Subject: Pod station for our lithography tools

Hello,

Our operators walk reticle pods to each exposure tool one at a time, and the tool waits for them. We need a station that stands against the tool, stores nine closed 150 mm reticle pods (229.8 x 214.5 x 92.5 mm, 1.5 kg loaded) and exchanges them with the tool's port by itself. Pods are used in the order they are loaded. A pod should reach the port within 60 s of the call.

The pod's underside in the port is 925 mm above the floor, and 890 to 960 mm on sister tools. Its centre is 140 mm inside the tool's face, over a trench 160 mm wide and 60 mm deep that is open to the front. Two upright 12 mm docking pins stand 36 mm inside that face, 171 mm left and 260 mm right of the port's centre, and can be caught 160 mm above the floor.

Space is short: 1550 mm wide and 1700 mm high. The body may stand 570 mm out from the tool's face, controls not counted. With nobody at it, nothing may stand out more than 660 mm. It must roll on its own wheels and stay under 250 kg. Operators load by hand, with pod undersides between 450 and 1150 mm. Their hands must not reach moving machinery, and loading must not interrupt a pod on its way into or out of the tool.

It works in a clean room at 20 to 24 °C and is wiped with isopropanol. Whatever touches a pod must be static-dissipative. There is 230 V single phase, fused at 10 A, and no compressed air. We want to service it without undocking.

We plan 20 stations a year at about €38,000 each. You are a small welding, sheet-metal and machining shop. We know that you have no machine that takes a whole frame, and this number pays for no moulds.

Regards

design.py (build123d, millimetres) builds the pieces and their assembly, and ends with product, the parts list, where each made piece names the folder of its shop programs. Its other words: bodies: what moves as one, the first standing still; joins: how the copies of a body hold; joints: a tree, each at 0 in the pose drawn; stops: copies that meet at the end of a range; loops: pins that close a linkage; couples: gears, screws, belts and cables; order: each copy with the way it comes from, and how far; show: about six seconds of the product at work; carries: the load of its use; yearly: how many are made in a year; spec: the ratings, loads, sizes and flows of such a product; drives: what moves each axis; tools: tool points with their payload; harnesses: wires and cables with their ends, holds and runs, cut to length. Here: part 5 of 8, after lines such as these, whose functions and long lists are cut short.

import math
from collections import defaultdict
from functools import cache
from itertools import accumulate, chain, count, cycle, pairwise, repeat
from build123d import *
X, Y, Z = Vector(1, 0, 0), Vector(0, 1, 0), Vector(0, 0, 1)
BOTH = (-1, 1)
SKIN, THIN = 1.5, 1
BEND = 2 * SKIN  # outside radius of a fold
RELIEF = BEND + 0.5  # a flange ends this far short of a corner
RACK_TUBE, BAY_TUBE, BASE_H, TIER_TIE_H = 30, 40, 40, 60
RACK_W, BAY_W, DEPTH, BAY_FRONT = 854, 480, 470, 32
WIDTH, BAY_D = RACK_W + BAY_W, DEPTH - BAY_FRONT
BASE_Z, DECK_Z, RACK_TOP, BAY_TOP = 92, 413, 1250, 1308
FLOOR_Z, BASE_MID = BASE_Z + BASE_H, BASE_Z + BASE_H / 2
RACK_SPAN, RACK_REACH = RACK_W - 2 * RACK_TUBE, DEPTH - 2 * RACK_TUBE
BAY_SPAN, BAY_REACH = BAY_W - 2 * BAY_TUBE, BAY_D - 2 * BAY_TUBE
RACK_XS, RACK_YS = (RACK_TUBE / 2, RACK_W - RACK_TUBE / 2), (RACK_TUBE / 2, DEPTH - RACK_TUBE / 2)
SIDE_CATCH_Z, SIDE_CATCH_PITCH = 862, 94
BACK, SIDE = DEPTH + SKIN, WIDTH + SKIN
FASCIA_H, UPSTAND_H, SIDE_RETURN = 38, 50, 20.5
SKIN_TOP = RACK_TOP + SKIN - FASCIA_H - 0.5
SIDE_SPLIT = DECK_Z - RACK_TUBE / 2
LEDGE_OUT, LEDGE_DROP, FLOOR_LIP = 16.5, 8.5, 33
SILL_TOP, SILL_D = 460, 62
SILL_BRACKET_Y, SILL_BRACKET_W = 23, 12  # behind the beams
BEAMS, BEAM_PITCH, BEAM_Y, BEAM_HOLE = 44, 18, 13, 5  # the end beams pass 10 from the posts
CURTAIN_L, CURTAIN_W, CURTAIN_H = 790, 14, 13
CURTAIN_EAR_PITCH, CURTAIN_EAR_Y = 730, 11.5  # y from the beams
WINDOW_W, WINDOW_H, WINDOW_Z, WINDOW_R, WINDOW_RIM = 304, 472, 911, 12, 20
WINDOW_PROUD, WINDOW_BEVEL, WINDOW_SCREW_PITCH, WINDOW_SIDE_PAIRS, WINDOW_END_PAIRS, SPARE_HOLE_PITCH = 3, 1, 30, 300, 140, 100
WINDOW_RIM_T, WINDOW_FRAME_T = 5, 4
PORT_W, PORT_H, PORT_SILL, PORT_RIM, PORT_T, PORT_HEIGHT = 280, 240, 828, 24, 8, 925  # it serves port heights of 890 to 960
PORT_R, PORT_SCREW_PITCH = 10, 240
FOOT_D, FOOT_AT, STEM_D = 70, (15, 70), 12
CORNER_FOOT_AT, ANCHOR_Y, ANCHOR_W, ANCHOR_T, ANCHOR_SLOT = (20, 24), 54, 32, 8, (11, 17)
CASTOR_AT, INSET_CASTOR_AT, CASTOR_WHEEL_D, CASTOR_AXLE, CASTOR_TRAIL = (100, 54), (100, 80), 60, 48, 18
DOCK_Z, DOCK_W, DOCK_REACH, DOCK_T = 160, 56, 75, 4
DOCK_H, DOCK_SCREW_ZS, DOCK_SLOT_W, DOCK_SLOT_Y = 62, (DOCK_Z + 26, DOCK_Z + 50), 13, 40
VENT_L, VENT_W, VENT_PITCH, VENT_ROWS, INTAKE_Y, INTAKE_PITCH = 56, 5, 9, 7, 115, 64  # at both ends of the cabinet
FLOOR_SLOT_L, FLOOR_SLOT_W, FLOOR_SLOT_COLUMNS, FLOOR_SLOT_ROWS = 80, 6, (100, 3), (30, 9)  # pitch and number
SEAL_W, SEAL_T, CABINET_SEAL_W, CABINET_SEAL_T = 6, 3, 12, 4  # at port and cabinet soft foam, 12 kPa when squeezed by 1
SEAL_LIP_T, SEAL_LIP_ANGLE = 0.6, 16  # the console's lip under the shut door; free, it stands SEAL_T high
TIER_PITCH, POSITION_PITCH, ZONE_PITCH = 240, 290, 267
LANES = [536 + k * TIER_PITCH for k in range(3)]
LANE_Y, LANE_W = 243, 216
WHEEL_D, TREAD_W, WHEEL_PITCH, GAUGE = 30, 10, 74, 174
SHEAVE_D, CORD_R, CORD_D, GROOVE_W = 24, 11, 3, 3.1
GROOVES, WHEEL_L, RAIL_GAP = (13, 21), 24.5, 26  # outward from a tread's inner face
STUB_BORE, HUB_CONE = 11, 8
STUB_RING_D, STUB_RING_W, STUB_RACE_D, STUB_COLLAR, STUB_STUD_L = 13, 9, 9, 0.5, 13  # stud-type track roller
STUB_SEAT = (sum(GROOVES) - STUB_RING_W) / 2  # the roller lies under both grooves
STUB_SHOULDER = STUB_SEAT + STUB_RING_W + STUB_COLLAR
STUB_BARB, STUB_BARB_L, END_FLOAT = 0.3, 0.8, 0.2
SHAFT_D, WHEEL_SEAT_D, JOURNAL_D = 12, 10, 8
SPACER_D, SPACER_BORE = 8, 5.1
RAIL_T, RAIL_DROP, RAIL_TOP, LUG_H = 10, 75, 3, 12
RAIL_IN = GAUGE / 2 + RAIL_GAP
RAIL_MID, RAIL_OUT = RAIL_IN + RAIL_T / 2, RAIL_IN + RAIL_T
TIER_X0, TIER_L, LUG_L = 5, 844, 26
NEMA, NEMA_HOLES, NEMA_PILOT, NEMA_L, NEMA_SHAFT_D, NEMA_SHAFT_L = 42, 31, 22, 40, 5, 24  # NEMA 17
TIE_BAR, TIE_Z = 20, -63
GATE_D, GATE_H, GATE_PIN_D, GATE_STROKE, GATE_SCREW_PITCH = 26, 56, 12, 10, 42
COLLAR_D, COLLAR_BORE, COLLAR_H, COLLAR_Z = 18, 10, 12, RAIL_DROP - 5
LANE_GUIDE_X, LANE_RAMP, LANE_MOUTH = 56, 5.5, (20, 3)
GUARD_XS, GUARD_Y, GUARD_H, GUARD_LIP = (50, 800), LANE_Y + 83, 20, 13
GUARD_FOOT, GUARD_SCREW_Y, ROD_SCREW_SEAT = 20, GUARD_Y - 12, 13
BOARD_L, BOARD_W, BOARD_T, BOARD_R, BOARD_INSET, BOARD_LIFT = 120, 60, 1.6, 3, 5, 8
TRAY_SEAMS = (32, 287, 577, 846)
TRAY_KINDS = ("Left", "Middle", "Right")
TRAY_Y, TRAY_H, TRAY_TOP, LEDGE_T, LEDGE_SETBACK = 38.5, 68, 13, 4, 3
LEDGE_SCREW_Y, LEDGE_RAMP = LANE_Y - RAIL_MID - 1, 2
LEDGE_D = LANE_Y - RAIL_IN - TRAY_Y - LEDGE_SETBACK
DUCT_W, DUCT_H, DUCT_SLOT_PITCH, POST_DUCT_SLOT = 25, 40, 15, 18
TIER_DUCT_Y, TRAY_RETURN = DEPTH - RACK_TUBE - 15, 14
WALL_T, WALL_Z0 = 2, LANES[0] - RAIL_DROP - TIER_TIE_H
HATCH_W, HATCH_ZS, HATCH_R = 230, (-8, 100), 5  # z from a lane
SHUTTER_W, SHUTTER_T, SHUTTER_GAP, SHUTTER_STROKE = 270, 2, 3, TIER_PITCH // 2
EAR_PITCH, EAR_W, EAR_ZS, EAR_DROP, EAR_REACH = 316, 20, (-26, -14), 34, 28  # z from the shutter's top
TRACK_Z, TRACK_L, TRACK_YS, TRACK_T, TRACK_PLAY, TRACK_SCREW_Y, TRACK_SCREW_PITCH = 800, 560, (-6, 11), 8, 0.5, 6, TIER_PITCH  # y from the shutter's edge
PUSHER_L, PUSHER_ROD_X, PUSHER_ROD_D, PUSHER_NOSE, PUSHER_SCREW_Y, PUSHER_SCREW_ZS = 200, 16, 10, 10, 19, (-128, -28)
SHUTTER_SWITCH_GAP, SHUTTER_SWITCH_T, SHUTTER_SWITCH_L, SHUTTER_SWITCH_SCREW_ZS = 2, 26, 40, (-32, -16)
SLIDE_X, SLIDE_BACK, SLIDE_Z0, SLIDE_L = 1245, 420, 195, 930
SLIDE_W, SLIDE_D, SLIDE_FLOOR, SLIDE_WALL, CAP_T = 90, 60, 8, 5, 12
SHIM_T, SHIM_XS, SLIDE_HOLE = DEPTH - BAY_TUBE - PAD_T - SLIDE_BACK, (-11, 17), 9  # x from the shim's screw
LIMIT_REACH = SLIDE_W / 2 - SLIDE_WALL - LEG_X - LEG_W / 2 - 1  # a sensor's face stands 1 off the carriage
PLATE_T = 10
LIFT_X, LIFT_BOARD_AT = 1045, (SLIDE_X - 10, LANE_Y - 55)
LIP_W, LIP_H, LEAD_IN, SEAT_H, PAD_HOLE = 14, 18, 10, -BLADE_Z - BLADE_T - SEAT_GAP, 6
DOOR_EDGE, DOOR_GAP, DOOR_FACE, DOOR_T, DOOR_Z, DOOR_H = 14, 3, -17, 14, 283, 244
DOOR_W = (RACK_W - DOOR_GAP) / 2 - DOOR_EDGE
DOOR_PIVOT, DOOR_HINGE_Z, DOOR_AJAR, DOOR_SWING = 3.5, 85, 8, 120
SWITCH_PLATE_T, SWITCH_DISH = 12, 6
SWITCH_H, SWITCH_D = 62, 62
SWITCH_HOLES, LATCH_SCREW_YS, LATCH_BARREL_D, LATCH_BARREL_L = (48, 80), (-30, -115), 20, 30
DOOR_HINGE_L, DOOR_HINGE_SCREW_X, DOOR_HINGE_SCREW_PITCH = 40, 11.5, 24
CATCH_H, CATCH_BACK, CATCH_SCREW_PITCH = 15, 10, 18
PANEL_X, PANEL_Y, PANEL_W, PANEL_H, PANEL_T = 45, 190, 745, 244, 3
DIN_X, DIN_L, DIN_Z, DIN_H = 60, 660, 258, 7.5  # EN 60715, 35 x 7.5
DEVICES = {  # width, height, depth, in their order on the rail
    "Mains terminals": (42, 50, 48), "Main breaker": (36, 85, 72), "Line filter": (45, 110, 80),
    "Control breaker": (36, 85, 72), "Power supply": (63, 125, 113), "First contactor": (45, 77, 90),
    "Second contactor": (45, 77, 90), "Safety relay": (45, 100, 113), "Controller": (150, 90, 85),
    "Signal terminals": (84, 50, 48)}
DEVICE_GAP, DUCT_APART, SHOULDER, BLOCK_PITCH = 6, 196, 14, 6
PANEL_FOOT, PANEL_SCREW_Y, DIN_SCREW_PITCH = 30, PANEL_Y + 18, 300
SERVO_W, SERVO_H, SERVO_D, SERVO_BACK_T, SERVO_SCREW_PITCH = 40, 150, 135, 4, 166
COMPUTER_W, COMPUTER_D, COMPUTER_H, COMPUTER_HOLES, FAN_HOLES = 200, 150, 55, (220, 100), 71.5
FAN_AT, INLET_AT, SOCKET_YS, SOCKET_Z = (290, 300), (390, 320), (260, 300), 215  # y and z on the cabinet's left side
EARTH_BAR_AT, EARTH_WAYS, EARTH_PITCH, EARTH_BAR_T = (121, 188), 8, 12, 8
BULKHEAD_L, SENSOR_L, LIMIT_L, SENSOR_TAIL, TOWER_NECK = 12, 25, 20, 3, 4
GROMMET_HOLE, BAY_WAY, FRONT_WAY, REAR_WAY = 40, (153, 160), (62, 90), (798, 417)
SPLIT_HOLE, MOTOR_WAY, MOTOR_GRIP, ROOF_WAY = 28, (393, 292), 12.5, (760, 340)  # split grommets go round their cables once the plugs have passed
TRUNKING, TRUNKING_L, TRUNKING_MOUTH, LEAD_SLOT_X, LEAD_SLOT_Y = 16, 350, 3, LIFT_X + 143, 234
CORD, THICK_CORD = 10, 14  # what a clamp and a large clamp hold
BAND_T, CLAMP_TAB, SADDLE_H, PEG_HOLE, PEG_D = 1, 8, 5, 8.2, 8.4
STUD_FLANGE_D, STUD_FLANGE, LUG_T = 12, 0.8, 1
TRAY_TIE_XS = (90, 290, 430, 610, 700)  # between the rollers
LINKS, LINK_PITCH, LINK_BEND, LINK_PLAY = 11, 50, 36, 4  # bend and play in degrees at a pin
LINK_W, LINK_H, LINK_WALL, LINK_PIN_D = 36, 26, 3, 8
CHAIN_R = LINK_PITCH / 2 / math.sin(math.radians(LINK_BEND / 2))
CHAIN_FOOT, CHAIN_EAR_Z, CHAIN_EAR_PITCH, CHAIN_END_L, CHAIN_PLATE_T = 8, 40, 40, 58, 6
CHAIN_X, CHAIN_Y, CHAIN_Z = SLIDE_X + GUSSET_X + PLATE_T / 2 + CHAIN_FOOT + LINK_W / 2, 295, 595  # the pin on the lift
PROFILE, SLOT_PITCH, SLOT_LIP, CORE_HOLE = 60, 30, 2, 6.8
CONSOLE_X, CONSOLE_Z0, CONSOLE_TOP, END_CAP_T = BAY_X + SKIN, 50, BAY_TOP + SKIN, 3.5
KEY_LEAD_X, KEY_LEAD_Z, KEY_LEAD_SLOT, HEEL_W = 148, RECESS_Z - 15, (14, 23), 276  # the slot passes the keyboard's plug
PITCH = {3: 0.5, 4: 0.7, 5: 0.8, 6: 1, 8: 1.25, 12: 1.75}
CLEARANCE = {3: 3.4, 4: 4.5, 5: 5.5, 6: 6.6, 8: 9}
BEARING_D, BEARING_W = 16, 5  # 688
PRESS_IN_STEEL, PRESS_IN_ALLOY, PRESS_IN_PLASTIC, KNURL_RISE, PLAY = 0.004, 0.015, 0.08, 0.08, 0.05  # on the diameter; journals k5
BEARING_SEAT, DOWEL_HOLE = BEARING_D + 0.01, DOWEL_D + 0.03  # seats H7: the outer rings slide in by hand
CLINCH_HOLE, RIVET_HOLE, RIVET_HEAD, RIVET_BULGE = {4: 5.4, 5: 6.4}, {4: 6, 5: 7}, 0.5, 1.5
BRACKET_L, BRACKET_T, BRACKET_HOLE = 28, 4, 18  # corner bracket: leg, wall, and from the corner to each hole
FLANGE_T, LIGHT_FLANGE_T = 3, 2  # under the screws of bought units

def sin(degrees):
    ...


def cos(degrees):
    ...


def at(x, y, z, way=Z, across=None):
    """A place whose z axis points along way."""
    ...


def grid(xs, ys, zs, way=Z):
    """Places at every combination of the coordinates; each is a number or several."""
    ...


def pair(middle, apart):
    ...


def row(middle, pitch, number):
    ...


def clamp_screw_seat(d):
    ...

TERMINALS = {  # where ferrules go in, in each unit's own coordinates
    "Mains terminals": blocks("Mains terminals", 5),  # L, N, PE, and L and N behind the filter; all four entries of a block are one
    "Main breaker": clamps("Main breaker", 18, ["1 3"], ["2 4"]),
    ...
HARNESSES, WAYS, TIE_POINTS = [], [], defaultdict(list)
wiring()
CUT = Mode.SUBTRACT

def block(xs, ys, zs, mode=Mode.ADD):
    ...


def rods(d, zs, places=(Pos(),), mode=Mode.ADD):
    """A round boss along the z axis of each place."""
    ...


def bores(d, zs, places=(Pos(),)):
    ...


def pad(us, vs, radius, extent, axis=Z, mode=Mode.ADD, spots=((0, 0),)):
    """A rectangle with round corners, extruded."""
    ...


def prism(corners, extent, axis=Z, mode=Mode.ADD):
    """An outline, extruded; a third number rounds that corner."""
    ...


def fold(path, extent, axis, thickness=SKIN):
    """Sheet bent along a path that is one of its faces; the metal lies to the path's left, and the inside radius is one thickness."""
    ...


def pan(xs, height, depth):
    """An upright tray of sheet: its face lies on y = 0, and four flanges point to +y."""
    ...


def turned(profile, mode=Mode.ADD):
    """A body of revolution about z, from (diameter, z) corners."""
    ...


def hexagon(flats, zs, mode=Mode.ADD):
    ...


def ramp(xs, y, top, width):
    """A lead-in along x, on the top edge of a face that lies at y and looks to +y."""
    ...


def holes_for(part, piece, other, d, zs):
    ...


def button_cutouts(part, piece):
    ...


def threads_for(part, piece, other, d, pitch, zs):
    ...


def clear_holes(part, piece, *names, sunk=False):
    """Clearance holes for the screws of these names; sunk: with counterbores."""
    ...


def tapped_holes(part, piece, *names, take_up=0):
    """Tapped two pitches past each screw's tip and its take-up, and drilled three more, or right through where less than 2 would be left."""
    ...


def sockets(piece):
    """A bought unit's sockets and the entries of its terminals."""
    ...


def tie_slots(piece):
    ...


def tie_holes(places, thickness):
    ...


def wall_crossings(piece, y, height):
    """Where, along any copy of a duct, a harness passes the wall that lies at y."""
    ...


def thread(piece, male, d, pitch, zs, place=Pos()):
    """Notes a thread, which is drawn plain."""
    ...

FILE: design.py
def levelling_foot(piece):
    turned([(0, 0), (FOOT_D - 4, 0), (FOOT_D, 2), (FOOT_D, 14), (FOOT_D - 14, 30), (22, 36), (STEM_D, 36), (STEM_D, 118), (0, 118)])
    hexagon(17, (36, 46))
    thread(piece, True, STEM_D, PITCH[STEM_D], (46, 118))


def make_levelling_foot():
    with BuildPart() as part:
        levelling_foot("Levelling foot")
    return part.part

def make_anchor_foot():
    """Its lug takes an M10 floor anchor, which holds the station upright and against the tool. The stem turns in the base; they are drawn as one"""
    with BuildPart() as part:
        levelling_foot("Anchor foot")
        pad(ANCHOR_W, (0, ANCHOR_Y + ANCHOR_W / 2), 10, (0, ANCHOR_T))
        pad(*ANCHOR_SLOT, 5, (0, ANCHOR_T), mode=CUT, spots=[(0, ANCHOR_Y)])
    return part.part


def make_castor_fork():
    with BuildPart() as part:
        turned([(0, -15), (44, -15), (44, -9), (38, -5), (STEM_D, -5), (STEM_D, 14), (STEM_D - 2, 15), (0, 15)])
        hexagon(22, (-5, 0))
        for side in BOTH:
            prism([(-14, -14), (CASTOR_TRAIL - 8, -CASTOR_AXLE - 8, 5), (CASTOR_TRAIL + 10, -CASTOR_AXLE - 8, 5), (30, -14)], (side * 11.2, side * 14), Y)
        rods(8, 28, [at(CASTOR_TRAIL, 0, -CASTOR_AXLE, Y)])
        block((20, 62), 24, (-16.5, -14))  # brake pedal
    thread("Castor fork", True, STEM_D, PITCH[STEM_D], (0, 15))
    return part.part


def make_castor_wheel():
    with BuildPart() as part:
        rods(CASTOR_WHEEL_D, 22)
        fillet(part.edges().filter_by(GeomType.CIRCLE), 3)
        bores(8.1, 22)
    return part.part


def make_dock_bracket():
    with BuildPart() as part:
        fold([(0, DOCK_H), (0, 0), (DOCK_REACH, 0)], DOCK_W, X, DOCK_T)
        pad(DOCK_SLOT_W, (DOCK_SLOT_Y, DOCK_REACH + 10), 6, (0, DOCK_T), mode=CUT)  # for the tool's docking pin
        clear_holes(part, "Dock bracket", "Dock screw")
    return part.part


# ---------------------------------------------------------------- Skins

def make_rack_roof():
    drop, right = SKIN - FASCIA_H, RACK_W - SKIN
    with BuildPart() as part:
        fold([(BACK, drop), (BACK, SKIN), (-SKIN, SKIN), (-SKIN, drop)], (RELIEF - SKIN, RACK_W - RELIEF), X)
        fold([(RACK_TUBE, SKIN), (-SKIN, SKIN), (-SKIN, drop)], (RELIEF - SKIN, BACK - RELIEF), Y)
        fold([(right, UPSTAND_H), (right, SKIN), (right - RACK_TUBE, SKIN)], (BAY_FRONT + 2, BACK - RELIEF), Y)
        clear_holes(part, "Rack roof", "Rack roof screw", "Monitor foot screw")
        holes_for(part, "Rack roof", "Roof grommet", SPLIT_HOLE, (0, SKIN))
    return part.part


def make_rack_side_skin():
    with BuildPart() as part:
        block((0, DEPTH), (0, SKIN_TOP - SIDE_SPLIT - 0.5), (0, SKIN))
        clear_holes(part, "Rack side skin", "Rack side screw", "Side catch screw")
    return part.part


def make_side_catch():  # its lever and loop are drawn shut, as one piece
    with BuildPart() as part:
        pad(24, SIDE_CATCH_PITCH + 16, 4, (0, FLANGE_T))
        prism([(-30, FLANGE_T), (24, FLANGE_T), (16, 22, 5), (-12, 26, 6)], 18, X)
        clear_holes(part, "Side catch", "Side catch screw")
    return part.part


def make_rack_back_skin():
    with BuildPart() as part:
        block((0, RACK_W), (0, SKIN_TOP - BASE_Z), (0, SKIN))
        clear_holes(part, "Rack back skin", "Rack back screw")
    return part.part


def make_cabinet_side():
    """It carries the plugs and the fan clear of the tool, and comes off for the computer while the station stays docked."""
    with BuildPart() as part:
        block((0, DEPTH), (0, SIDE_SPLIT - BASE_Z), (0, SKIN))
        pad(VENT_L, VENT_W, 2, (0, SKIN), mode=CUT, spots=[(FAN_AT[0], z) for z in row(FAN_AT[1] - BASE_Z, VENT_PITCH, VENT_ROWS)])
        for bulkhead in ("Mains inlet", "Tool socket"):
            holes_for(part, "Cabinet side", bulkhead, 16.2, (-SKIN, 0))
        clear_holes(part, "Cabinet side", "Rack side screw", "Fan screw")
    return part.part


def make_rack_deck():
    with BuildPart() as part:
        fold([(-0.5, SKIN), (-LEDGE_OUT, SKIN), (-LEDGE_OUT, SKIN - LEDGE_DROP)], RACK_W - DOOR_EDGE, X)
        block(RACK_SPAN - 1, (-1, DEPTH - 1), (0, SKIN))
        clear_holes(part, "Rack deck", "Deck screw")
        holes_for(part, "Rack deck", "Grommet", GROMMET_HOLE, (0, SKIN))
        tie_slots("Rack deck")
    return part.part


def make_sill():
    height = SILL_TOP - DECK_Z - SKIN
    with BuildPart() as part:
        fold([(SILL_D, 15), (SILL_D, height), (0, height), (0, 0)], RACK_SPAN - 1, X)
        bores(BEAM_HOLE, (-SKIN, 0), grid(row(0, BEAM_PITCH, BEAMS), BEAM_Y, height))
        holes_for(part, "Sill", "Sill nut", CLINCH_HOLE[5], (-SKIN, 0))
    return part.part


def make_cabinet_floor():
    with BuildPart() as part:
        fold([(0, FLOOR_LIP), (0, 0), (DEPTH - 1, 0)], (0, RACK_SPAN - 1), X)
        clear_holes(part, "Cabinet floor", "Cabinet floor screw")
        holes_for(part, "Cabinet floor", "Floor nut", CLINCH_HOLE[4], (-SKIN, 0))
        tie_slots("Cabinet floor")
    return part.part


def make_cabinet_partition():
    height, flange = LANES[0] - RAIL_DROP - TIER_TIE_H - FLOOR_Z - 3, RACK_TUBE - 5
    with BuildPart() as part:
        fold([(flange, RACK_REACH), (0, RACK_REACH), (0, 0), (flange, 0)], (0, height), Z)
        intakes = [(y, z) for y in pair(INTAKE_Y - RACK_TUBE, INTAKE_PITCH) for z in row(height / 2, VENT_PITCH, VENT_ROWS)]
        pad(VENT_L, VENT_W, 2, (0, SKIN), X, CUT, intakes)
        clear_holes(part, "Cabinet partition", "Partition screw")
        holes_for(part, "Cabinet partition", "Grommet", GROMMET_HOLE, (0, SKIN))
        holes_for(part, "Cabinet partition", "Motor grommet", SPLIT_HOLE, (0, SKIN))
        tie_slots("Cabinet partition")
    return part.part


def make_grommet(hole, bore):
    with BuildPart() as part:
        turned([(bore, -2), *((hole + over, z) for over, z in ((4, -2), (4, 0), (0, 0), (0, SKIN), (2, SKIN), (0, SKIN + 2))), (bore, SKIN + 2)])
    return part.part


def key_lead_slot(over, zs, mode=Mode.ADD, spot=(0, 0)):
    pad(*(size + over for size in KEY_LEAD_SLOT), 4 + over / 2, zs, mode=mode, spots=[spot])


def make_keyboard_grommet():
    with BuildPart() as part:
        for over, zs in ((3, (-1, 0)), (0, (0, SKIN)), (2, (SKIN, SKIN + 1))):
            key_lead_slot(over, zs)
        key_lead_slot(-3, (-1, SKIN + 1), CUT)
    return part.part


def make_bay_floor():
    with BuildPart() as part:
        block(BAY_SPAN - 1, BAY_D - 2, (0, SKIN))
        slots = [(x, y) for x in row(0, *FLOOR_SLOT_COLUMNS) for y in row(0, *FLOOR_SLOT_ROWS)]
        pad(FLOOR_SLOT_L, FLOOR_SLOT_W, 2.5, (0, SKIN), mode=CUT, spots=slots)  # the room's downflow leaves here
        clear_holes(part, "Bay floor", "Bay floor screw", "Cable clamp screw")
        tie_slots("Bay floor")
    return part.part


def make_bay_roof():
    with BuildPart() as part:
        pad((-BAY_W / 2, BAY_W / 2 + SKIN), (-BAY_D / 2, BAY_D / 2 + SKIN), BEND, (0, SKIN))
        clear_holes(part, "Bay roof", "Bay roof screw")
    return part.part


def make_bay_side_skin():
    with BuildPart() as part:
        fold([(SKIN, 0), (SKIN, BAY_D + SKIN), (SKIN - SIDE_RETURN, BAY_D + SKIN)], (0, BAY_TOP - BASE_Z - 1), Z)
        pad(WINDOW_W, WINDOW_H, WINDOW_R, (0, SKIN), X, CUT, [(BAY_D / 2, WINDOW_Z - BASE_Z)])
        bores(CLEARANCE[4], (0, SKIN), grid(0, (BAY_D - WINDOW_W - WINDOW_RIM) / 2, pair(WINDOW_Z - BASE_Z, SPARE_HOLE_PITCH), X))  # spare; the pane's rim closes them
        clear_holes(part, "Bay side skin", "Bay side screw", "Bay back screw", "Window screw", "Hinge post screw")
    return part.part


def make_window():
    with BuildPart() as part:
        pad(WINDOW_W + 2 * WINDOW_RIM, WINDOW_H + 2 * WINDOW_RIM, WINDOW_R, (-WINDOW_RIM_T, 0))
        pad(WINDOW_W - 1, WINDOW_H - 1, WINDOW_R, (0, WINDOW_PROUD))
        chamfer(part.edges().group_by(Axis.Z)[-1], WINDOW_BEVEL)
        holes_for(part, "Window", "Window screw", 5.5, (-SKIN - WINDOW_RIM_T, 0))  # wide, so that the pane can grow
    return part.part


def make_window_frame():
    """It holds the pane's rim against the skin all round."""
    with BuildPart() as part:
        pad(WINDOW_W + 2 * WINDOW_RIM, WINDOW_H + 2 * WINDOW_RIM, WINDOW_R, (0, WINDOW_FRAME_T))
        pad(WINDOW_W + 4, WINDOW_H + 4, WINDOW_R, (0, WINDOW_FRAME_T), mode=CUT)
        tapped_holes(part, "Window frame", "Window screw")
    return part.part


def make_bay_back_skin():
    with BuildPart() as part:
        block((0, SIDE - SIDE_RETURN - RACK_W - 1), (0, BAY_TOP - BASE_Z - 1), (0, SKIN))
        pad(PORT_W + 2, PORT_H + 2, PORT_R, (0, SKIN), mode=CUT, spots=[(LIFT_X - RACK_W - 0.5, PORT_SILL + PORT_H / 2 - BASE_Z)])
        clear_holes(part, "Bay back skin", "Bay back screw", "Port frame screw", "Dock screw")
        holes_for(part, "Bay back skin", "Dock switch", 12.5, (0, SKIN))
    return part.part


def port_ring(rim, thickness):
    pad(PORT_W + 2 * rim, PORT_H + 2 * rim, PORT_R + SEAL_W, (0, thickness))
    pad(PORT_W, PORT_H, PORT_R, (0, thickness), mode=CUT)


def make_port_frame():
    with BuildPart() as part:
        port_ring(PORT_RIM, PORT_T)
        tapped_holes(part, "Port frame", "Port frame screw")
        threads_for(part, "Port frame", "Dock switch", 12, 1, (-PORT_T, 0))
    return part.part


def make_port_seal():
    with BuildPart() as part:
        port_ring(SEAL_W, SEAL_T)
    return part.part


def make_console_seal():
    """A lip that the door folds over. It runs up both posts and across the top, mitred, between the slots of the console's profiles."""
    inner, top = (BAY_W - PROFILE - SEAL_W) / 2, CONSOLE_TOP - BASE_Z - SLOT_PITCH + SEAL_W / 2
    wall, angle = SEAL_LIP_T, SEAL_LIP_ANGLE
    tip, height = inner + SEAL_W * cos(angle), wall + SEAL_W * sin(angle)
    with BuildPart() as part:
        with BuildLine() as run:
            Polyline((inner, 0), (inner, top), (-inner, top), (-inner, 0))
        with BuildSketch(Plane.XZ):
            Polygon((inner, 0), (inner + SEAL_W, 0), (inner + SEAL_W, wall), (inner + wall / sin(angle), wall),
                    (tip + wall * sin(angle), height - wall * cos(angle)), (tip, height), (inner, wall), align=None)
        sweep(path=run.wire(), transition=Transition.RIGHT)
    return part.part


def make_cabinet_seal():
    """A dust strip on a vented cabinet: the edges of the doors' flanges press into it, and it is notched round the hinges."""
    edge = RACK_W / 2 - DOOR_EDGE + 2
    with BuildPart() as part:
        pad(2 * edge, DOOR_H + 4, 2, (0, CABINET_SEAL_T))
        pad(RACK_SPAN - 6, DOOR_H + 4 - 2 * CABINET_SEAL_W, 4, (0, CABINET_SEAL_T), mode=CUT)
        pad(30, 42, 1, (0, CABINET_SEAL_T), mode=CUT, spots=[(x, y) for x in pair(0, 2 * edge) for y in pair(0, 2 * DOOR_HINGE_Z)])
    return part.part


@cache
def make_curtain_bar(piece):
    """Its beams run up to its ends, so its two ears stand behind it."""
    ear = CURTAIN_EAR_Y if piece == "Curtain emitter" else -CURTAIN_EAR_Y  # the receiver hangs upside down
    with BuildPart() as part:
        block(CURTAIN_L, CURTAIN_W, (0, CURTAIN_H))
        pad(12, (0, 1.4 * ear), 3, (0, FLANGE_T), spots=[(x, 0) for x in pair(0, CURTAIN_EAR_PITCH)])
        bores(CLEARANCE[4], (0, FLANGE_T), grid(pair(0, CURTAIN_EAR_PITCH), ear, 0))
        sockets(piece)
    return part.part


def make_sill_bracket():
    """It is narrow, so that it leaves the curtain's end beams free."""
    with BuildPart() as part:
        fold([(0, BRACKET_L), (0, 0), (BRACKET_L, 0)], SILL_BRACKET_W, Y, BRACKET_T)
        clear_holes(part, "Sill bracket", "Sill screw")
    return part.part


def make_corner_bracket():
    with BuildPart() as part:
        prism([(0, 0), (BRACKET_L, 0), (BRACKET_L, BRACKET_T), (BRACKET_T, BRACKET_L), (0, BRACKET_L)], 24, Y)
        block((BRACKET_T, BRACKET_L), 19, (BRACKET_T, BRACKET_L), CUT)
        bores(CLEARANCE[5], (0, BRACKET_T), [Pos(BRACKET_HOLE, 0, 0), at(0, 0, BRACKET_HOLE, X)])
    return part.part


# ---------------------------------------------------------------- Cabinet doors

def make_left_door():
    with BuildPart() as part:
        pan((DOOR_PIVOT, DOOR_PIVOT + DOOR_W), DOOR_H, DOOR_T)
        holes_for(part, "Left door", "Switch handle", 12, (-SKIN, 0))
        clear_holes(part, "Left door", "Switch screw")
    return part.part


def make_right_door():
    with BuildPart() as part:
        pan((-DOOR_PIVOT - DOOR_W, -DOOR_PIVOT), DOOR_H, DOOR_T)
        holes_for(part, "Right door", "Latch housing", LATCH_BARREL_D + 0.4, (-SKIN, 0))
        clear_holes(part, "Right door", "Latch screw")
    return part.part


def make_door_strike():
    with BuildPart() as part:
        pad(30, 16, 2, (0, THIN))
    return part.part


def make_door_hinge_foot():
    with BuildPart() as part:
        block(2, (4, -DOOR_FACE), DOOR_HINGE_L)
        for side in BOTH:
            knuckle = (side * DOOR_HINGE_L / 4, side * DOOR_HINGE_L / 2)
            rods(6.4, knuckle)
            block(2, (0, -DOOR_FACE), knuckle)
        block((-1, 16), (-DOOR_FACE - LIGHT_FLANGE_T, -DOOR_FACE), DOOR_HINGE_L)
        bores(3, DOOR_HINGE_L)
        clear_holes(part, "Door hinge foot", "Door hinge screw")
    return part.part


def make_door_hinge_leaf():
    with BuildPart() as part:
        rods(6.4, 19.9)
        block((2, DOOR_PIVOT), (0, DOOR_T - 2), 19.9)
        with Locations(Rot(0, 0, DOOR_SWING)):
            block((-3, -1), (0, 6), 19.9)  # stop dog
        bores(3.1, 20)
    return part.part


def make_door_catch():
    with BuildPart() as part:
        block(28, (DOOR_FACE + SKIN + THIN - RACK_YS[0], CATCH_BACK), (-CATCH_H, 0))
        clear_holes(part, "Door catch", "Door catch screw")
    return part.part


def make_switch_plate():
    with BuildPart() as part:
        pad(76, 100, 10, (0, SWITCH_PLATE_T))
        chamfer(part.edges().group_by(Axis.Z)[-1], 2)
        bores(54, (SWITCH_DISH, SWITCH_PLATE_T))
        bores(8.1, (0, SWITCH_DISH))
        tapped_holes(part, "Switch plate", "Switch screw")
    return part.part


def make_switch_handle():
    with BuildPart() as part:
        turned([(0, -20), (8, -20), (8, SWITCH_DISH + PLAY), (53, SWITCH_DISH + PLAY), (51, SWITCH_PLATE_T + 1), (0, SWITCH_PLATE_T + 1)])
        pad(13, 62, 5, (SWITCH_PLATE_T + 0.5, SWITCH_PLATE_T + 14))
    return part.part


def make_switch_body():
    with BuildPart() as part:
        pad(60, 92, 4, (-SKIN - 4.5, -SKIN))
        pad(52, SWITCH_H, 3, (-SWITCH_D, -SKIN))
        bores(8.05, (-20, 0))
        clear_holes(part, "Switch body", "Switch screw")
        sockets("Switch body")
    return part.part


def make_latch_housing():
    with BuildPart() as part:
        pad(28, (-133, 32), 9, (0, 9))
        rods(LATCH_BARREL_D, (-LATCH_BARREL_L, 0))
        bores(12.1, (-LATCH_BARREL_L, 9))
        tapped_holes(part, "Latch housing", "Latch screw")
    return part.part


def make_latch_lever():
    end, collar = DOOR_FACE - RACK_TUBE - 0.2, -LATCH_BARREL_L
    with BuildPart() as part:
        pad(18, (-122, 12), 6, (9.05, 15))
        turned([(0, end), (12, end), (12, collar - 3), (16, collar - 3), (16, collar - PLAY), (12, collar - PLAY), (12, 10), (0, 10)])
        block(8, 8, (end - 2.8, end))
        tapped_holes(part, "Latch lever", "Cam screw")
    return part.part


def make_latch_cam():
    with BuildPart() as part:
        pad(18, (-9, 30), 5, (0, 3))
        block(8.05, 8.05, (0, 3), CUT)
        for side in BOTH:
            prism([(side * 2, 3), (side * 9, 1), (side * 9, 3)], (10, 30), Y, CUT)  # ramps draw the door onto its seal
    return part.part


# ---------------------------------------------------------------- Electrics

def make_electrical_plate():
    with BuildPart() as part:
        fold([(0, PANEL_H), (0, 0), (PANEL_FOOT, 0)], (0, PANEL_W), X, PANEL_T)
        clear_holes(part, "Electrical plate", "Electrical plate screw")
        tapped_holes(part, "Electrical plate", "Device rail screw", "Servo drive screw", "Earth bar screw")
        tie_slots("Electrical plate")
    return part.part


def make_device_rail():
    half = [(0, 13.5), (1 - DIN_H, 13.5), (1 - DIN_H, 17.5), (-DIN_H, 17.5), (-DIN_H, 12.5), (-1, 12.5)]
    with BuildPart() as part:
        prism(half + [(y, -z) for y, z in reversed(half)], (0, DIN_L), X)
        clear_holes(part, "Device rail", "Device rail screw")
    return part.part


def make_device(name):
    """A unit that clips on the rail, with terminals or sockets on each shoulder."""
    width, height, depth = DEVICES[name]
    half = [(4, height / 2), (SHOULDER - depth, height / 2), (SHOULDER - depth, height / 2 - SHOULDER), (-depth, height / 2 - SHOULDER)]
    front_row = [place.position for place in TERMINALS.get(name, {}).values() if place.position.Y < 2 * SHOULDER - depth]
    with BuildPart() as part:
        prism(half + [(y, -z) for y, z in reversed(half)], width, X)
        block(width, (0, 1), 35, CUT)
        block(width, (1, 4), 33.8, CUT)
        bores(4, (-4, 0), [at(x, SHOULDER - depth, math.copysign(height - SHOULDER, z) / 2, -Y) for x, _, z in front_row])  # clamping screws
        sockets(name)
        if name.endswith("breaker"):
            prism([(-depth, -6), (-depth, 6), (-depth - 9, 11), (-depth - 11, 7)], width - 6, X)  # toggle
        if name.endswith("terminals"):
            pad(0.6, (-depth, 6 - depth), 0, height, mode=CUT, spots=[(x, 0) for x in row(0, BLOCK_PITCH, width // BLOCK_PITCH - 1)])  # seams of the blocks
    return part.part


def make_supply_lamp():
    with BuildPart() as part:
        turned([(0, 0), (10, 0), (10, 2), (6, 4), (0, 4)])
    return part.part


def make_servo_drive():
    with BuildPart() as part:
        block(SERVO_W, (-SERVO_D, 0), SERVO_H)
        pad((12, SERVO_W / 2), 6, 0, SERVO_H, mode=CUT, spots=[(0, y) for y in row(-55, 9, 10)])  # heat sink
        block(SERVO_W, (-SERVO_BACK_T, 0), SERVO_SCREW_PITCH + 14)
        clear_holes(part, "Servo drive", "Servo drive screw")
        sockets("Servo drive")
    return part.part


def make_computer():
    with BuildPart() as part:
        block(COMPUTER_W, COMPUTER_D, (0, COMPUTER_H))
        pad(6, COMPUTER_D, 0, (COMPUTER_H - 8, COMPUTER_H), mode=CUT, spots=[(x, 0) for x in row(0, 12, 15)])
        pad(COMPUTER_HOLES[0] + 16, COMPUTER_HOLES[1] + 20, 4, (0, LIGHT_FLANGE_T))
        clear_holes(part, "Computer", "Computer screw")
        sockets("Computer")
    return part.part


def make_cabinet_fan():
    with BuildPart() as part:
        pad(80, 80, 4, (0, 25))
        bores(76, (0, 25))
        block(78, 4, (21, 25))
        block(4, 78, (21, 25))
        rods(34, (3, 25))
        with Locations([Rot(0, 0, 360 * k / 7) * Pos(26, 0, 12) * Rot(40, 0, 0) for k in range(7)]):
            Box(22, 16, 1)  # blades
        tapped_holes(part, "Cabinet fan", "Fan screw")
        sockets("Cabinet fan")
    return part.part


def make_panel_connector(piece):
    with BuildPart() as part:
        rods(16, (-BULKHEAD_L, 0))
        hexagon(19, (0, 4))
        rods(14, (4, 16))
        sockets(piece)
    thread(piece, True, 16, 1.5, (0, -BULKHEAD_L))
    return part.part


def make_duct(piece, length, height=DUCT_H, slot_floor=6):
    """Its fingers are broken out where a harness passes the wall."""
    slots, zs = row(length / 2, DUCT_SLOT_PITCH, int(length // DUCT_SLOT_PITCH)), (slot_floor, height - 4)
    with BuildPart() as part:
        block((0, length), DUCT_W, (0, height))
        block((0, length), DUCT_W - 3, (1.5, height - 1.5), CUT)
        pad(5, zs, 0, DUCT_W, Y, CUT, [(x, 0) for x in slots])
        for side in BOTH:
            crossings = wall_crossings(piece, side * (DUCT_W - 1.5) / 2, height)
            if fingers := [(x, 0) for x in row(length / 2, DUCT_SLOT_PITCH, len(slots) - 1) if any(abs(x - crossing) < 10 for crossing in crossings)]:
                pad(DUCT_SLOT_PITCH - 1, zs, 0, (0, side * DUCT_W), Y, CUT, fingers)
    return part.part


def make_earth_bar():
    ways = row(0, EARTH_PITCH, EARTH_WAYS)
    with BuildPart() as part:
        block((EARTH_WAYS + 2) * EARTH_PITCH, 12, (0, EARTH_BAR_T))
        rods(5, (6, 9), grid(ways, 0, EARTH_BAR_T / 2, Y))  # clamping screws
        bores(3, (2, EARTH_BAR_T), grid(ways, 0, 0))
        clear_holes(part, "Earth bar", "Earth bar screw")
    return part.part


def make_weld_stud():
    with BuildPart() as part:
        turned([(0, 0), (STUD_FLANGE_D, 0), (STUD_FLANGE_D, STUD_FLANGE), (5, STUD_FLANGE), (5, 11.5), (4, 12), (0, 12)])
    thread("Weld stud", True, 5, PITCH[5], (STUD_FLANGE, 12))
    return part.part


def make_stud_nut():
    with BuildPart() as part:
        rods(10, (0, 0.8))
        bores(1.6, (0, 0.8), [Rot(0, 0, 36 * k) * Pos(5, 0) for k in range(10)])  # the washer's teeth
        hexagon(8, (0.8, 4.8))
        bores(5, (0, 4.8))
    thread("Stud nut", False, 5, PITCH[5], (0.8, 4.8))
    return part.part


def make_cable_clamp(d):
    axis = [at(0, 0, d / 2 + BAND_T, Y)]
    with BuildPart() as part:
        rods(d + 2 * BAND_T, 12, axis)
        block((0, d / 2 + CLAMP_TAB), 12, (0, 2 * BAND_T))
        rods(12, (-2 * BAND_T, 0), [clamp_screw_seat(d)])
        bores(d, 12, axis)
        bores(CLEARANCE[5], (-2 * BAND_T, 0), [clamp_screw_seat(d)])
    return part.part


def saddle(width):
    """A base with a bridge that a tie passes under; the harness runs along x."""
    pad(width, width, 2, (0, 1.5))
    block(10, 6, (0, SADDLE_H))
    block(5.5, 6, (1.5, SADDLE_H - 1.5), CUT)


def make_tie_mount():
    with BuildPart() as part:
        saddle(14)
        turned([(0, 0), (PEG_D, 0), (PEG_D, -4), (PEG_HOLE - 2, -6), (0, -6)])  # its ribs are drawn plain
    return part.part


def make_tie_base():
    with BuildPart() as part:
        saddle(19)
    return part.part


def make_trunking():
    """Cables are pressed in between its two lips."""
    with BuildPart() as part:
        pad(TRUNKING, (0, TRUNKING), 1, TRUNKING_L, X)
        block(TRUNKING_L, TRUNKING - 2, (1, TRUNKING - 1), CUT)
        block(TRUNKING_L, TRUNKING_MOUTH, (1, TRUNKING), CUT)
    return part.part


def make_chain_plate():
    with BuildPart() as part:
        pad((0, CHAIN_Y - 2 * CHAIN_R + CHAIN_EAR_PITCH / 2 + 10 - BAY_FRONT - BAY_TUBE), 30, 1, (0, CHAIN_PLATE_T))
        tapped_holes(part, "Chain plate", "Chain end screw")
    return part.part


def link_cheeks(zs, bar_z):
    """Two cheeks with round ends, and a bar across each of their edges."""
    inside = LINK_W - 4 * LINK_WALL
    with BuildSketch(Plane.YZ) as outline:
        with Locations((0, sum(zs) / 2)):
            SlotCenterToCenter(zs[1] - zs[0], LINK_H, rotation=90)
    extrude(outline.sketch, LINK_W / 2, both=True)
    block(inside, LINK_H, (zs[0] - LINK_H, zs[1] + LINK_H), CUT)
    pad(inside, LINK_WALL, 0, pair(bar_z, 16), spots=[(0, y) for y in pair(0, LINK_H - LINK_WALL)])


def link_eyes():
    """The cheeks' outer halves, which spring over the pins of the link before."""
    bores(LINK_H + 3, LINK_W - 2 * LINK_WALL, [at(0, 0, 0, X)])
    bores(LINK_PIN_D + 0.2, LINK_W, [at(0, 0, 0, X)])


def link_pins(z):
    """The cheeks' inner halves, each with a pin."""
    sides = [at(0, 0, z, side * X) for side in BOTH]
    bores(LINK_H + 3, (LINK_W / 2 - LINK_WALL - 0.2, LINK_W), sides)
    rods(LINK_PIN_D, (LINK_W / 2 - 2 * LINK_WALL, LINK_W / 2 - 0.5), sides)


def make_chain_link():
    with BuildPart() as part:
        link_cheeks((-LINK_PITCH, 0), -LINK_PITCH / 2)
        link_eyes()
        link_pins(-LINK_PITCH)
    return part.part


def chain_bracket(side):
    """side: where its foot lies. Its clamp takes the pull off the cable."""
    link_cheeks((0, CHAIN_END_L - LINK_H / 2), LINK_PITCH / 2)
    block(LINK_W, LINK_H, (CHAIN_EAR_Z, CHAIN_END_L))
    bores(CORD, (0, CHAIN_END_L))
    pad(CHAIN_EAR_PITCH + 14, pair(CHAIN_EAR_Z, 20), 5, (side * LINK_W / 2, side * (LINK_W / 2 + CHAIN_FOOT)), X)


def make_fixed_chain_end():
    with BuildPart() as part:
        chain_bracket(1)
        link_pins(0)
        clear_holes(part, "Fixed chain end", "Chain end screw")
    return part.part


def make_moving_chain_end():
    with BuildPart() as part:
        chain_bracket(-1)
        link_eyes()
        clear_holes(part, "Moving chain end", "Chain end screw")
    return part.part


def make_stepper_board():
    with BuildPart() as part:
        pad(BOARD_L, BOARD_W, BOARD_R, (0, BOARD_T))
        holes_for(part, "Stepper board", "Board screw", 3.2, (-BOARD_T, 0))
    return part.part


def make_barrel_sensor(piece, d, zs):
    with BuildPart() as part:
        rods(d, zs)
        chamfer(part.edges().filter_by(GeomType.CIRCLE), 0.5)
        rods(d - 1.5, (zs[1], zs[1] + SENSOR_TAIL))
        sockets(piece)
    thread(piece, True, d, 1, zs)
    return part.part


# ---------------------------------------------------------------- Conveyors

def conveyor_holes(part, piece):
    """Bearing seats, and the holes of the stub wheels and motors."""
    holes_for(part, piece, "Shaft bearing outer", BEARING_SEAT, (-1, BEARING_W + END_FLOAT))
    holes_for(part, piece, "Shaft bearing outer", BEARING_D - 3, (0, RAIL_T))
    holes_for(part, piece, "Stepper case", NEMA_PILOT + 0.1, (0, RAIL_T))  # NEMA 17
    tapped_holes(part, piece, "Stub bearing stud")
    clear_holes(part, piece, "Stepper screw")


def tier_rail_outline(*left_end):
    """left_end: the corners with which the top edge ends on the left."""
    lug = LUG_H - RAIL_DROP
    return [(0, -RAIL_DROP), (TIER_L, -RAIL_DROP), (TIER_L, lug), (TIER_L - LUG_L, lug, 6), (TIER_L - LUG_L, RAIL_TOP), *left_end, (LUG_L, lug, 6), (0, lug)]


def make_tier_front_rail():
    """Its left end stands up for the end stop."""
    step, top = LANE_GUIDE_X - TIER_X0 - 7, TRAY_TOP - SKIN
    with BuildPart() as part:
        prism(tier_rail_outline((step, RAIL_TOP, 6), (step, top), (LUG_L, top)), RAIL_T, Y)
        conveyor_holes(part, "Tier front rail")
        clear_holes(part, "Tier front rail", "Tie bar screw", "Tier screw")
        tapped_holes(part, "Tier front rail", "Tray standoff", "Ledge screw", "End stop")
        tie_holes(TIE_POINTS["Tier front rail"][:len(TRAY_TIE_XS)], RAIL_T)
    return part.part


def make_tier_rear_rail():
    with BuildPart() as part:
        prism(tier_rail_outline((LUG_L, RAIL_TOP)), RAIL_T, Y)
        conveyor_holes(part, "Tier rear rail")
        clear_holes(part, "Tier rear rail", "Tie bar screw", "Tier screw")
        tapped_holes(part, "Tier rear rail", "Guide rod screw", "Board standoff")
    return part.part


def make_tie_bar():
    with BuildPart() as part:
        block(TIE_BAR, 2 * RAIL_IN, TIE_BAR)
        tapped_holes(part, "Tie bar", "Tie bar screw", "Pulley guard screw")
        threads_for(part, "Tie bar", "Pod sensor", 12, 1, (-TIE_BAR, 0))
    return part.part

def make_pulley_guard():
    """It stands before the three motor pulleys, under the wheels."""
    with BuildPart() as part:
        fold([(-GUARD_FOOT, 0), (0, 0), (0, GUARD_H - SKIN), (GUARD_LIP, GUARD_H - SKIN)], GUARD_XS, X)
        clear_holes(part, "Pulley guard", "Pulley guard screw")
    return part.part


def make_gate_solenoid():
    with BuildPart() as part:
        pad(24, GATE_SCREW_PITCH + 12, 4, (0, FLANGE_T))
        turned([(0, FLANGE_T), (GATE_D, FLANGE_T), (GATE_D, GATE_H - 8), (18, GATE_H - 6), (18, GATE_H), (0, GATE_H)])
        gate_plunger(CUT)
        clear_holes(part, "Gate solenoid", "Gate screw")
        sockets("Gate solenoid")
    return part.part


def gate_plunger(mode=Mode.ADD):
    """The pin with its armature; as a cut, the room that it moves in."""
    play, low = (0.1, 18 - GATE_STROKE) if mode == CUT else (0, 18)
    pin, armature = GATE_PIN_D + play, GATE_PIN_D + 2 + play
    turned([(0, low), (armature, low), (armature, 42), (pin, 42), (pin, COLLAR_Z), (0, COLLAR_Z)], mode)


def make_gate_pin():
    with BuildPart() as part:
        gate_plunger()
        rods(COLLAR_BORE + KNURL_RISE, (COLLAR_Z, COLLAR_Z + COLLAR_H - 1))  # knurled
        chamfer(part.edges().group_by(Axis.Z)[-1], 0.8)
    return part.part


def make_gate_collar():
    """It keeps the steel pin off the pod."""
    with BuildPart() as part:
        rods(COLLAR_D, (0, COLLAR_H))
        chamfer(part.edges().filter_by(GeomType.CIRCLE), 0.5)
        bores(COLLAR_BORE, (0, COLLAR_H))
    return part.part


def make_lane_guide():
    """It lies on the front rail, under the trays, and carries the ledges' lead-in on down to the wheels."""
    xs, front, top = (LANE_GUIDE_X, TRAY_SEAMS[-1]), LANE_W / 2 - RAIL_OUT, TRAY_TOP - SKIN
    with BuildPart() as part:
        prism([(xs[0], front), (xs[1], front), (xs[1], -LANE_MOUTH[1]), (xs[1] - LANE_MOUTH[0], 0), (xs[0], 0)], (0, top))
        block(xs, (front, front + RAIL_T), (0, RAIL_TOP), CUT)
        ramp(xs, 0, top, LANE_RAMP)
        clear_holes(part, "Lane guide", "Ledge screw")
    return part.part


def make_guide_rod():
    """Its round face leads a pod into the lane."""
    with BuildPart() as part:
        rods(2 * LEAD_IN, (0, TRAY_SEAMS[-1] - TRAY_SEAMS[0]))
        clear_holes(part, "Guide rod", "Guide rod screw", sunk=True)
    return part.part


def belt_grooves():
    with BuildSketch(Plane.XZ) as section:
        with Locations([(CORD_R + CORD_D / 2, z) for z in GROOVES]):
            SlotCenterToCenter(CORD_D, GROOVE_W)
    revolve(section.sketch, Axis.Z, mode=CUT)


def wheel_tread():
    return [(WHEEL_D - 2, 0), (WHEEL_D, 1), (WHEEL_D, TREAD_W - 0.5), (WHEEL_D - 1, TREAD_W),
            (SHEAVE_D, TREAD_W), (SHEAVE_D, WHEEL_L - 0.5), (SHEAVE_D - 1, WHEEL_L)]


def make_shaft_wheel():
    with BuildPart() as part:
        turned([(WHEEL_SEAT_D, 0.5 - HUB_CONE), (WHEEL_SEAT_D + 1, -HUB_CONE), (SHAFT_D + 3, -HUB_CONE), (SHEAVE_D, 0), *wheel_tread(), (WHEEL_SEAT_D, WHEEL_L)])
        belt_grooves()
    return part.part


def stub_mouth():
    """It narrows to a barb, behind which the bearing snaps."""
    barb = STUB_RING_D - 2 * STUB_BARB
    return [(STUB_RING_D + 4, 0), (barb, STUB_SEAT - STUB_BARB_L), (barb, STUB_SEAT)]


def make_stub_wheel():
    seat, floor = STUB_RING_D - PRESS_IN_PLASTIC, STUB_SEAT + STUB_RING_W
    with BuildPart() as part:
        turned([(seat, floor), (seat, STUB_SEAT), *reversed(stub_mouth()), *wheel_tread(), (STUB_BORE, WHEEL_L), (STUB_BORE, floor)])
        belt_grooves()
    return part.part


def make_wheel_shaft():
    """The wheel seats are knurled."""
    seat, journal = WHEEL_SEAT_D + KNURL_RISE, JOURNAL_D + PRESS_IN_STEEL
    hub, bearing, end = GAUGE / 2 - HUB_CONE, RAIL_IN + 1, RAIL_IN + BEARING_W + 2
    half = [(SHAFT_D, hub), (seat, hub), (seat, bearing - 1), (seat - 0.6, bearing), (journal, bearing), (journal, end - 0.8), (journal - 0.8, end), (0, end)]
    with BuildPart() as part:
        turned(half + [(d, -z) for d, z in reversed(half)])
    return part.part


def make_stub_spacer():
    with BuildPart() as part:
        rods(SPACER_D, (0, RAIL_GAP - STUB_SHOULDER))
        chamfer(part.edges().filter_by(GeomType.CIRCLE), 0.2)
        bores(SPACER_BORE, (0, RAIL_GAP))
    return part.part


def make_stub_bearing_stud():
    collar, cheek, head = STUB_RACE_D + 1, STUB_COLLAR - PLAY, STUB_RING_W + 2 * STUB_COLLAR
    with BuildPart() as part:
        turned([(0, -STUB_STUD_L), (4, -STUB_STUD_L), (5, 0.5 - STUB_STUD_L), (5, 0), (collar, 0), (collar, cheek), (STUB_RACE_D, cheek),
                (STUB_RACE_D, head - cheek), (collar, head - cheek), (collar, head), (0, head)])
        hexagon(3, (head - 3, head), CUT)
    thread("Stub bearing stud", True, 5, PITCH[5], (0, -STUB_STUD_L))
    return part.part


def make_motor_pulley():
    set_screw = at(0, 0, sum(GROOVES) / 2, X)
    with BuildPart() as part:
        rods(SHEAVE_D, (sum(GROOVES) - WHEEL_L, WHEEL_L))
        chamfer(part.edges().filter_by(GeomType.CIRCLE), 0.5)
        belt_grooves()
        bores(NEMA_SHAFT_D, (0, WHEEL_L))
        bores(3, (0, SHEAVE_D), [set_screw])
    thread("Motor pulley", False, 3, PITCH[3], (SHEAVE_D / 2, NEMA_SHAFT_D / 2), set_screw)
    return part.part


def make_round_belt(*centres):
    """An endless cord round sheaves at these centres, which are listed counterclockwise."""
    centres = [Vector(*centre) for centre in centres]
    outs = [(b - a).normalized().cross(Z) * CORD_R for a, b in zip(centres, centres[1:] + centres[:1])]
    with BuildPart() as part:
        with BuildLine() as loop:
            for a, b, out, onward in zip(centres, centres[1:] + centres[:1], outs, outs[1:] + outs[:1]):
                Line(a + out, b + out)
                TangentArc(b + out, b + onward, tangent=b - a)
        with BuildSketch(Plane(loop.wire() @ 0, x_dir=Z, z_dir=loop.wire() % 0)):
            Circle(CORD_D / 2)
        sweep(path=loop.wire())
    return part.part


def make_stepper_case():
    with BuildPart() as part:
        block(NEMA, NEMA, (-NEMA_L, 0))
        chamfer(part.edges().filter_by(Axis.Z), 4)
        rods(NEMA_PILOT, (0, 2))
        turned([(0, -32.05), (12.1, -32.05), (12.1, -7.95), (5.1, -7.95), (5.1, 2), (0, 2)], CUT)
        tapped_holes(part, "Stepper case", "Stepper screw")
        sockets("Stepper case")
    return part.part


def make_stepper_shaft():
    with BuildPart() as part:
        turned([(0, -32), (12, -32), (12, -8), (NEMA_SHAFT_D, -8), (NEMA_SHAFT_D, NEMA_SHAFT_L), (0, NEMA_SHAFT_L)])
        block((2, 3), 5, (6, NEMA_SHAFT_L), CUT)
    return part.part


def tray_width(kind):
    k = TRAY_KINDS.index(kind)
    return TRAY_SEAMS[k + 1] - TRAY_SEAMS[k]


def tray_front(kind):
    piece = f"{kind} tray front"
    with BuildPart() as part:
        fold([(LANE_Y - RAIL_IN - 1 - TRAY_Y, 0), (0, 0), (0, -TRAY_H), (TRAY_RETURN, -TRAY_H)], (0.5, tray_width(kind) - 0.5), X)
        clear_holes(part, piece, "Tray front screw", "Ledge screw")
        button_cutouts(part, piece)
    return part.part


def make_left_tray_front():
    return tray_front("Left")


def make_middle_tray_front():
    return tray_front("Middle")


def make_right_tray_front():
    return tray_front("Right")


def tray_ledge(kind, left_r=1, right_r=1):
    """The loading ledge; its bevelled rear edge overhangs the lane guide's lead-in."""
    end = tray_width(kind) - 0.5
    with BuildPart() as part:
        prism([(0.5, 0), (end, 0), (end, LEDGE_D, right_r), (0.5, LEDGE_D, left_r)], (0, LEDGE_T))
        ramp((0, end), LEDGE_D, LEDGE_T, LEDGE_RAMP)
        clear_holes(part, f"{kind} tray ledge", "Ledge screw")
    return part.part


def make_left_tray_ledge():
    return tray_ledge("Left", left_r=14)


def make_middle_tray_ledge():
    return tray_ledge("Middle")


def make_right_tray_ledge():
    return tray_ledge("Right", right_r=14)


# ---------------------------------------------------------------- Bay wall and shutter

def make_bay_wall():
    with BuildPart() as part:
        pad((BAY_FRONT + BAY_TUBE + 1 - LANE_Y, DEPTH - BAY_TUBE - 1 - LANE_Y), (WALL_Z0, RACK_TOP), 2, (0, WALL_T), X)
        pad(HATCH_W, HATCH_ZS, HATCH_R, (0, WALL_T), X, CUT, [(0, lane) for lane in LANES])
        clear_holes(part, "Bay wall", "Bay wall screw")
        tapped_holes(part, "Bay wall", "Track screw", "Shutter switch screw", "Shutter cylinder screw")
    return part.part


def make_shutter():
    """Three bands that cover the hatches, and two windows between them. One ear takes the cylinder's rod, the other faces the switch."""
    with BuildPart() as part:
        pad(SHUTTER_W, (-5 * SHUTTER_STROKE, 0), 2, (0, SHUTTER_T), X)
        block((0, SHUTTER_T), EAR_PITCH + EAR_W, EAR_ZS)
        for y in pair(0, EAR_PITCH):
            fold([(0, EAR_ZS[0]), (0, -EAR_DROP), (EAR_REACH - SHUTTER_GAP, -EAR_DROP)], pair(y, EAR_W), Y, SHUTTER_T)
        pad(HATCH_W, SHUTTER_STROKE, HATCH_R, (0, SHUTTER_T), X, CUT, [(0, z) for z in pair(-2.5 * SHUTTER_STROKE, TIER_PITCH)])
        holes_for(part, "Shutter", "Shutter rod screw", 6, (-SHUTTER_T, 0))  # wide, so that the tracks alone guide it
    return part.part


def make_shutter_track():
    """It backs the shut shutter over nearly its whole height, up to the ears, so that a push can't bend it into the lift's way."""
    with BuildPart() as part:
        block((0, TRACK_T), TRACK_YS, TRACK_L)
        block(pair(SHUTTER_GAP + SHUTTER_T / 2, SHUTTER_T + TRACK_PLAY), (TRACK_YS[0], TRACK_PLAY / 2), TRACK_L, CUT)
        clear_holes(part, "Shutter track", "Track screw")
    return part.part


def make_shutter_cylinder():
    with BuildPart() as part:
        pad((0, EAR_REACH), EAR_W, 3, (-PUSHER_L, -PUSHER_NOSE))
        pad((0, PUSHER_SCREW_Y + 7), (PUSHER_SCREW_ZS[0] - 8, PUSHER_SCREW_ZS[1] + 8), 3, (0, FLANGE_T), X)
        bores(PUSHER_ROD_D + 2 * PLAY, (30 - PUSHER_L, 0), [Pos(PUSHER_ROD_X, 0)])
        clear_holes(part, "Shutter cylinder", "Shutter cylinder screw")
        sockets("Shutter cylinder")
    return part.part


def make_shutter_rod():
    with BuildPart() as part:
        rods(PUSHER_ROD_D, (30 - PUSHER_L, 0), [Pos(PUSHER_ROD_X, 0)])
        tapped_holes(part, "Shutter rod", "Shutter rod screw")
    return part.part


def make_shutter_switch():
    with BuildPart() as part:
        pad(EAR_W, (-SHUTTER_SWITCH_L, 0), 2, (0, SHUTTER_SWITCH_T), X)
        clear_holes(part, "Shutter switch", "Shutter switch screw")
    return part.part


# ---------------------------------------------------------------- Lift slide

def make_slide_body():
    outer, inner = SLIDE_W / 2, SLIDE_W / 2 - SLIDE_WALL
    half = [(outer, 0, 1), (outer, -SLIDE_D, 1), (inner, -SLIDE_D, 1), (inner, -SLIDE_FLOOR, 1)]
    with BuildPart() as part:
        prism(half + [(-x, y, r) for x, y, r in reversed(half)], (0, SLIDE_L))
        holes_for(part, "Slide body", "Lift motor shaft", 22, (PLATE_T, PLATE_T + SLIDE_WALL))
        threads_for(part, "Slide body", "Limit sensor", 8, 1, (LIMIT_REACH - SLIDE_WALL, LIMIT_REACH))
        tapped_holes(part, "Slide body", "Lift rail screw", "Motor plate screw", "Tensioner lock screw", "Slide cap screw", "Lift buffer")
        holes_for(part, "Slide body", "Slide screw", SLIDE_HOLE, (-SLIDE_FLOOR, 0))
    return part.part
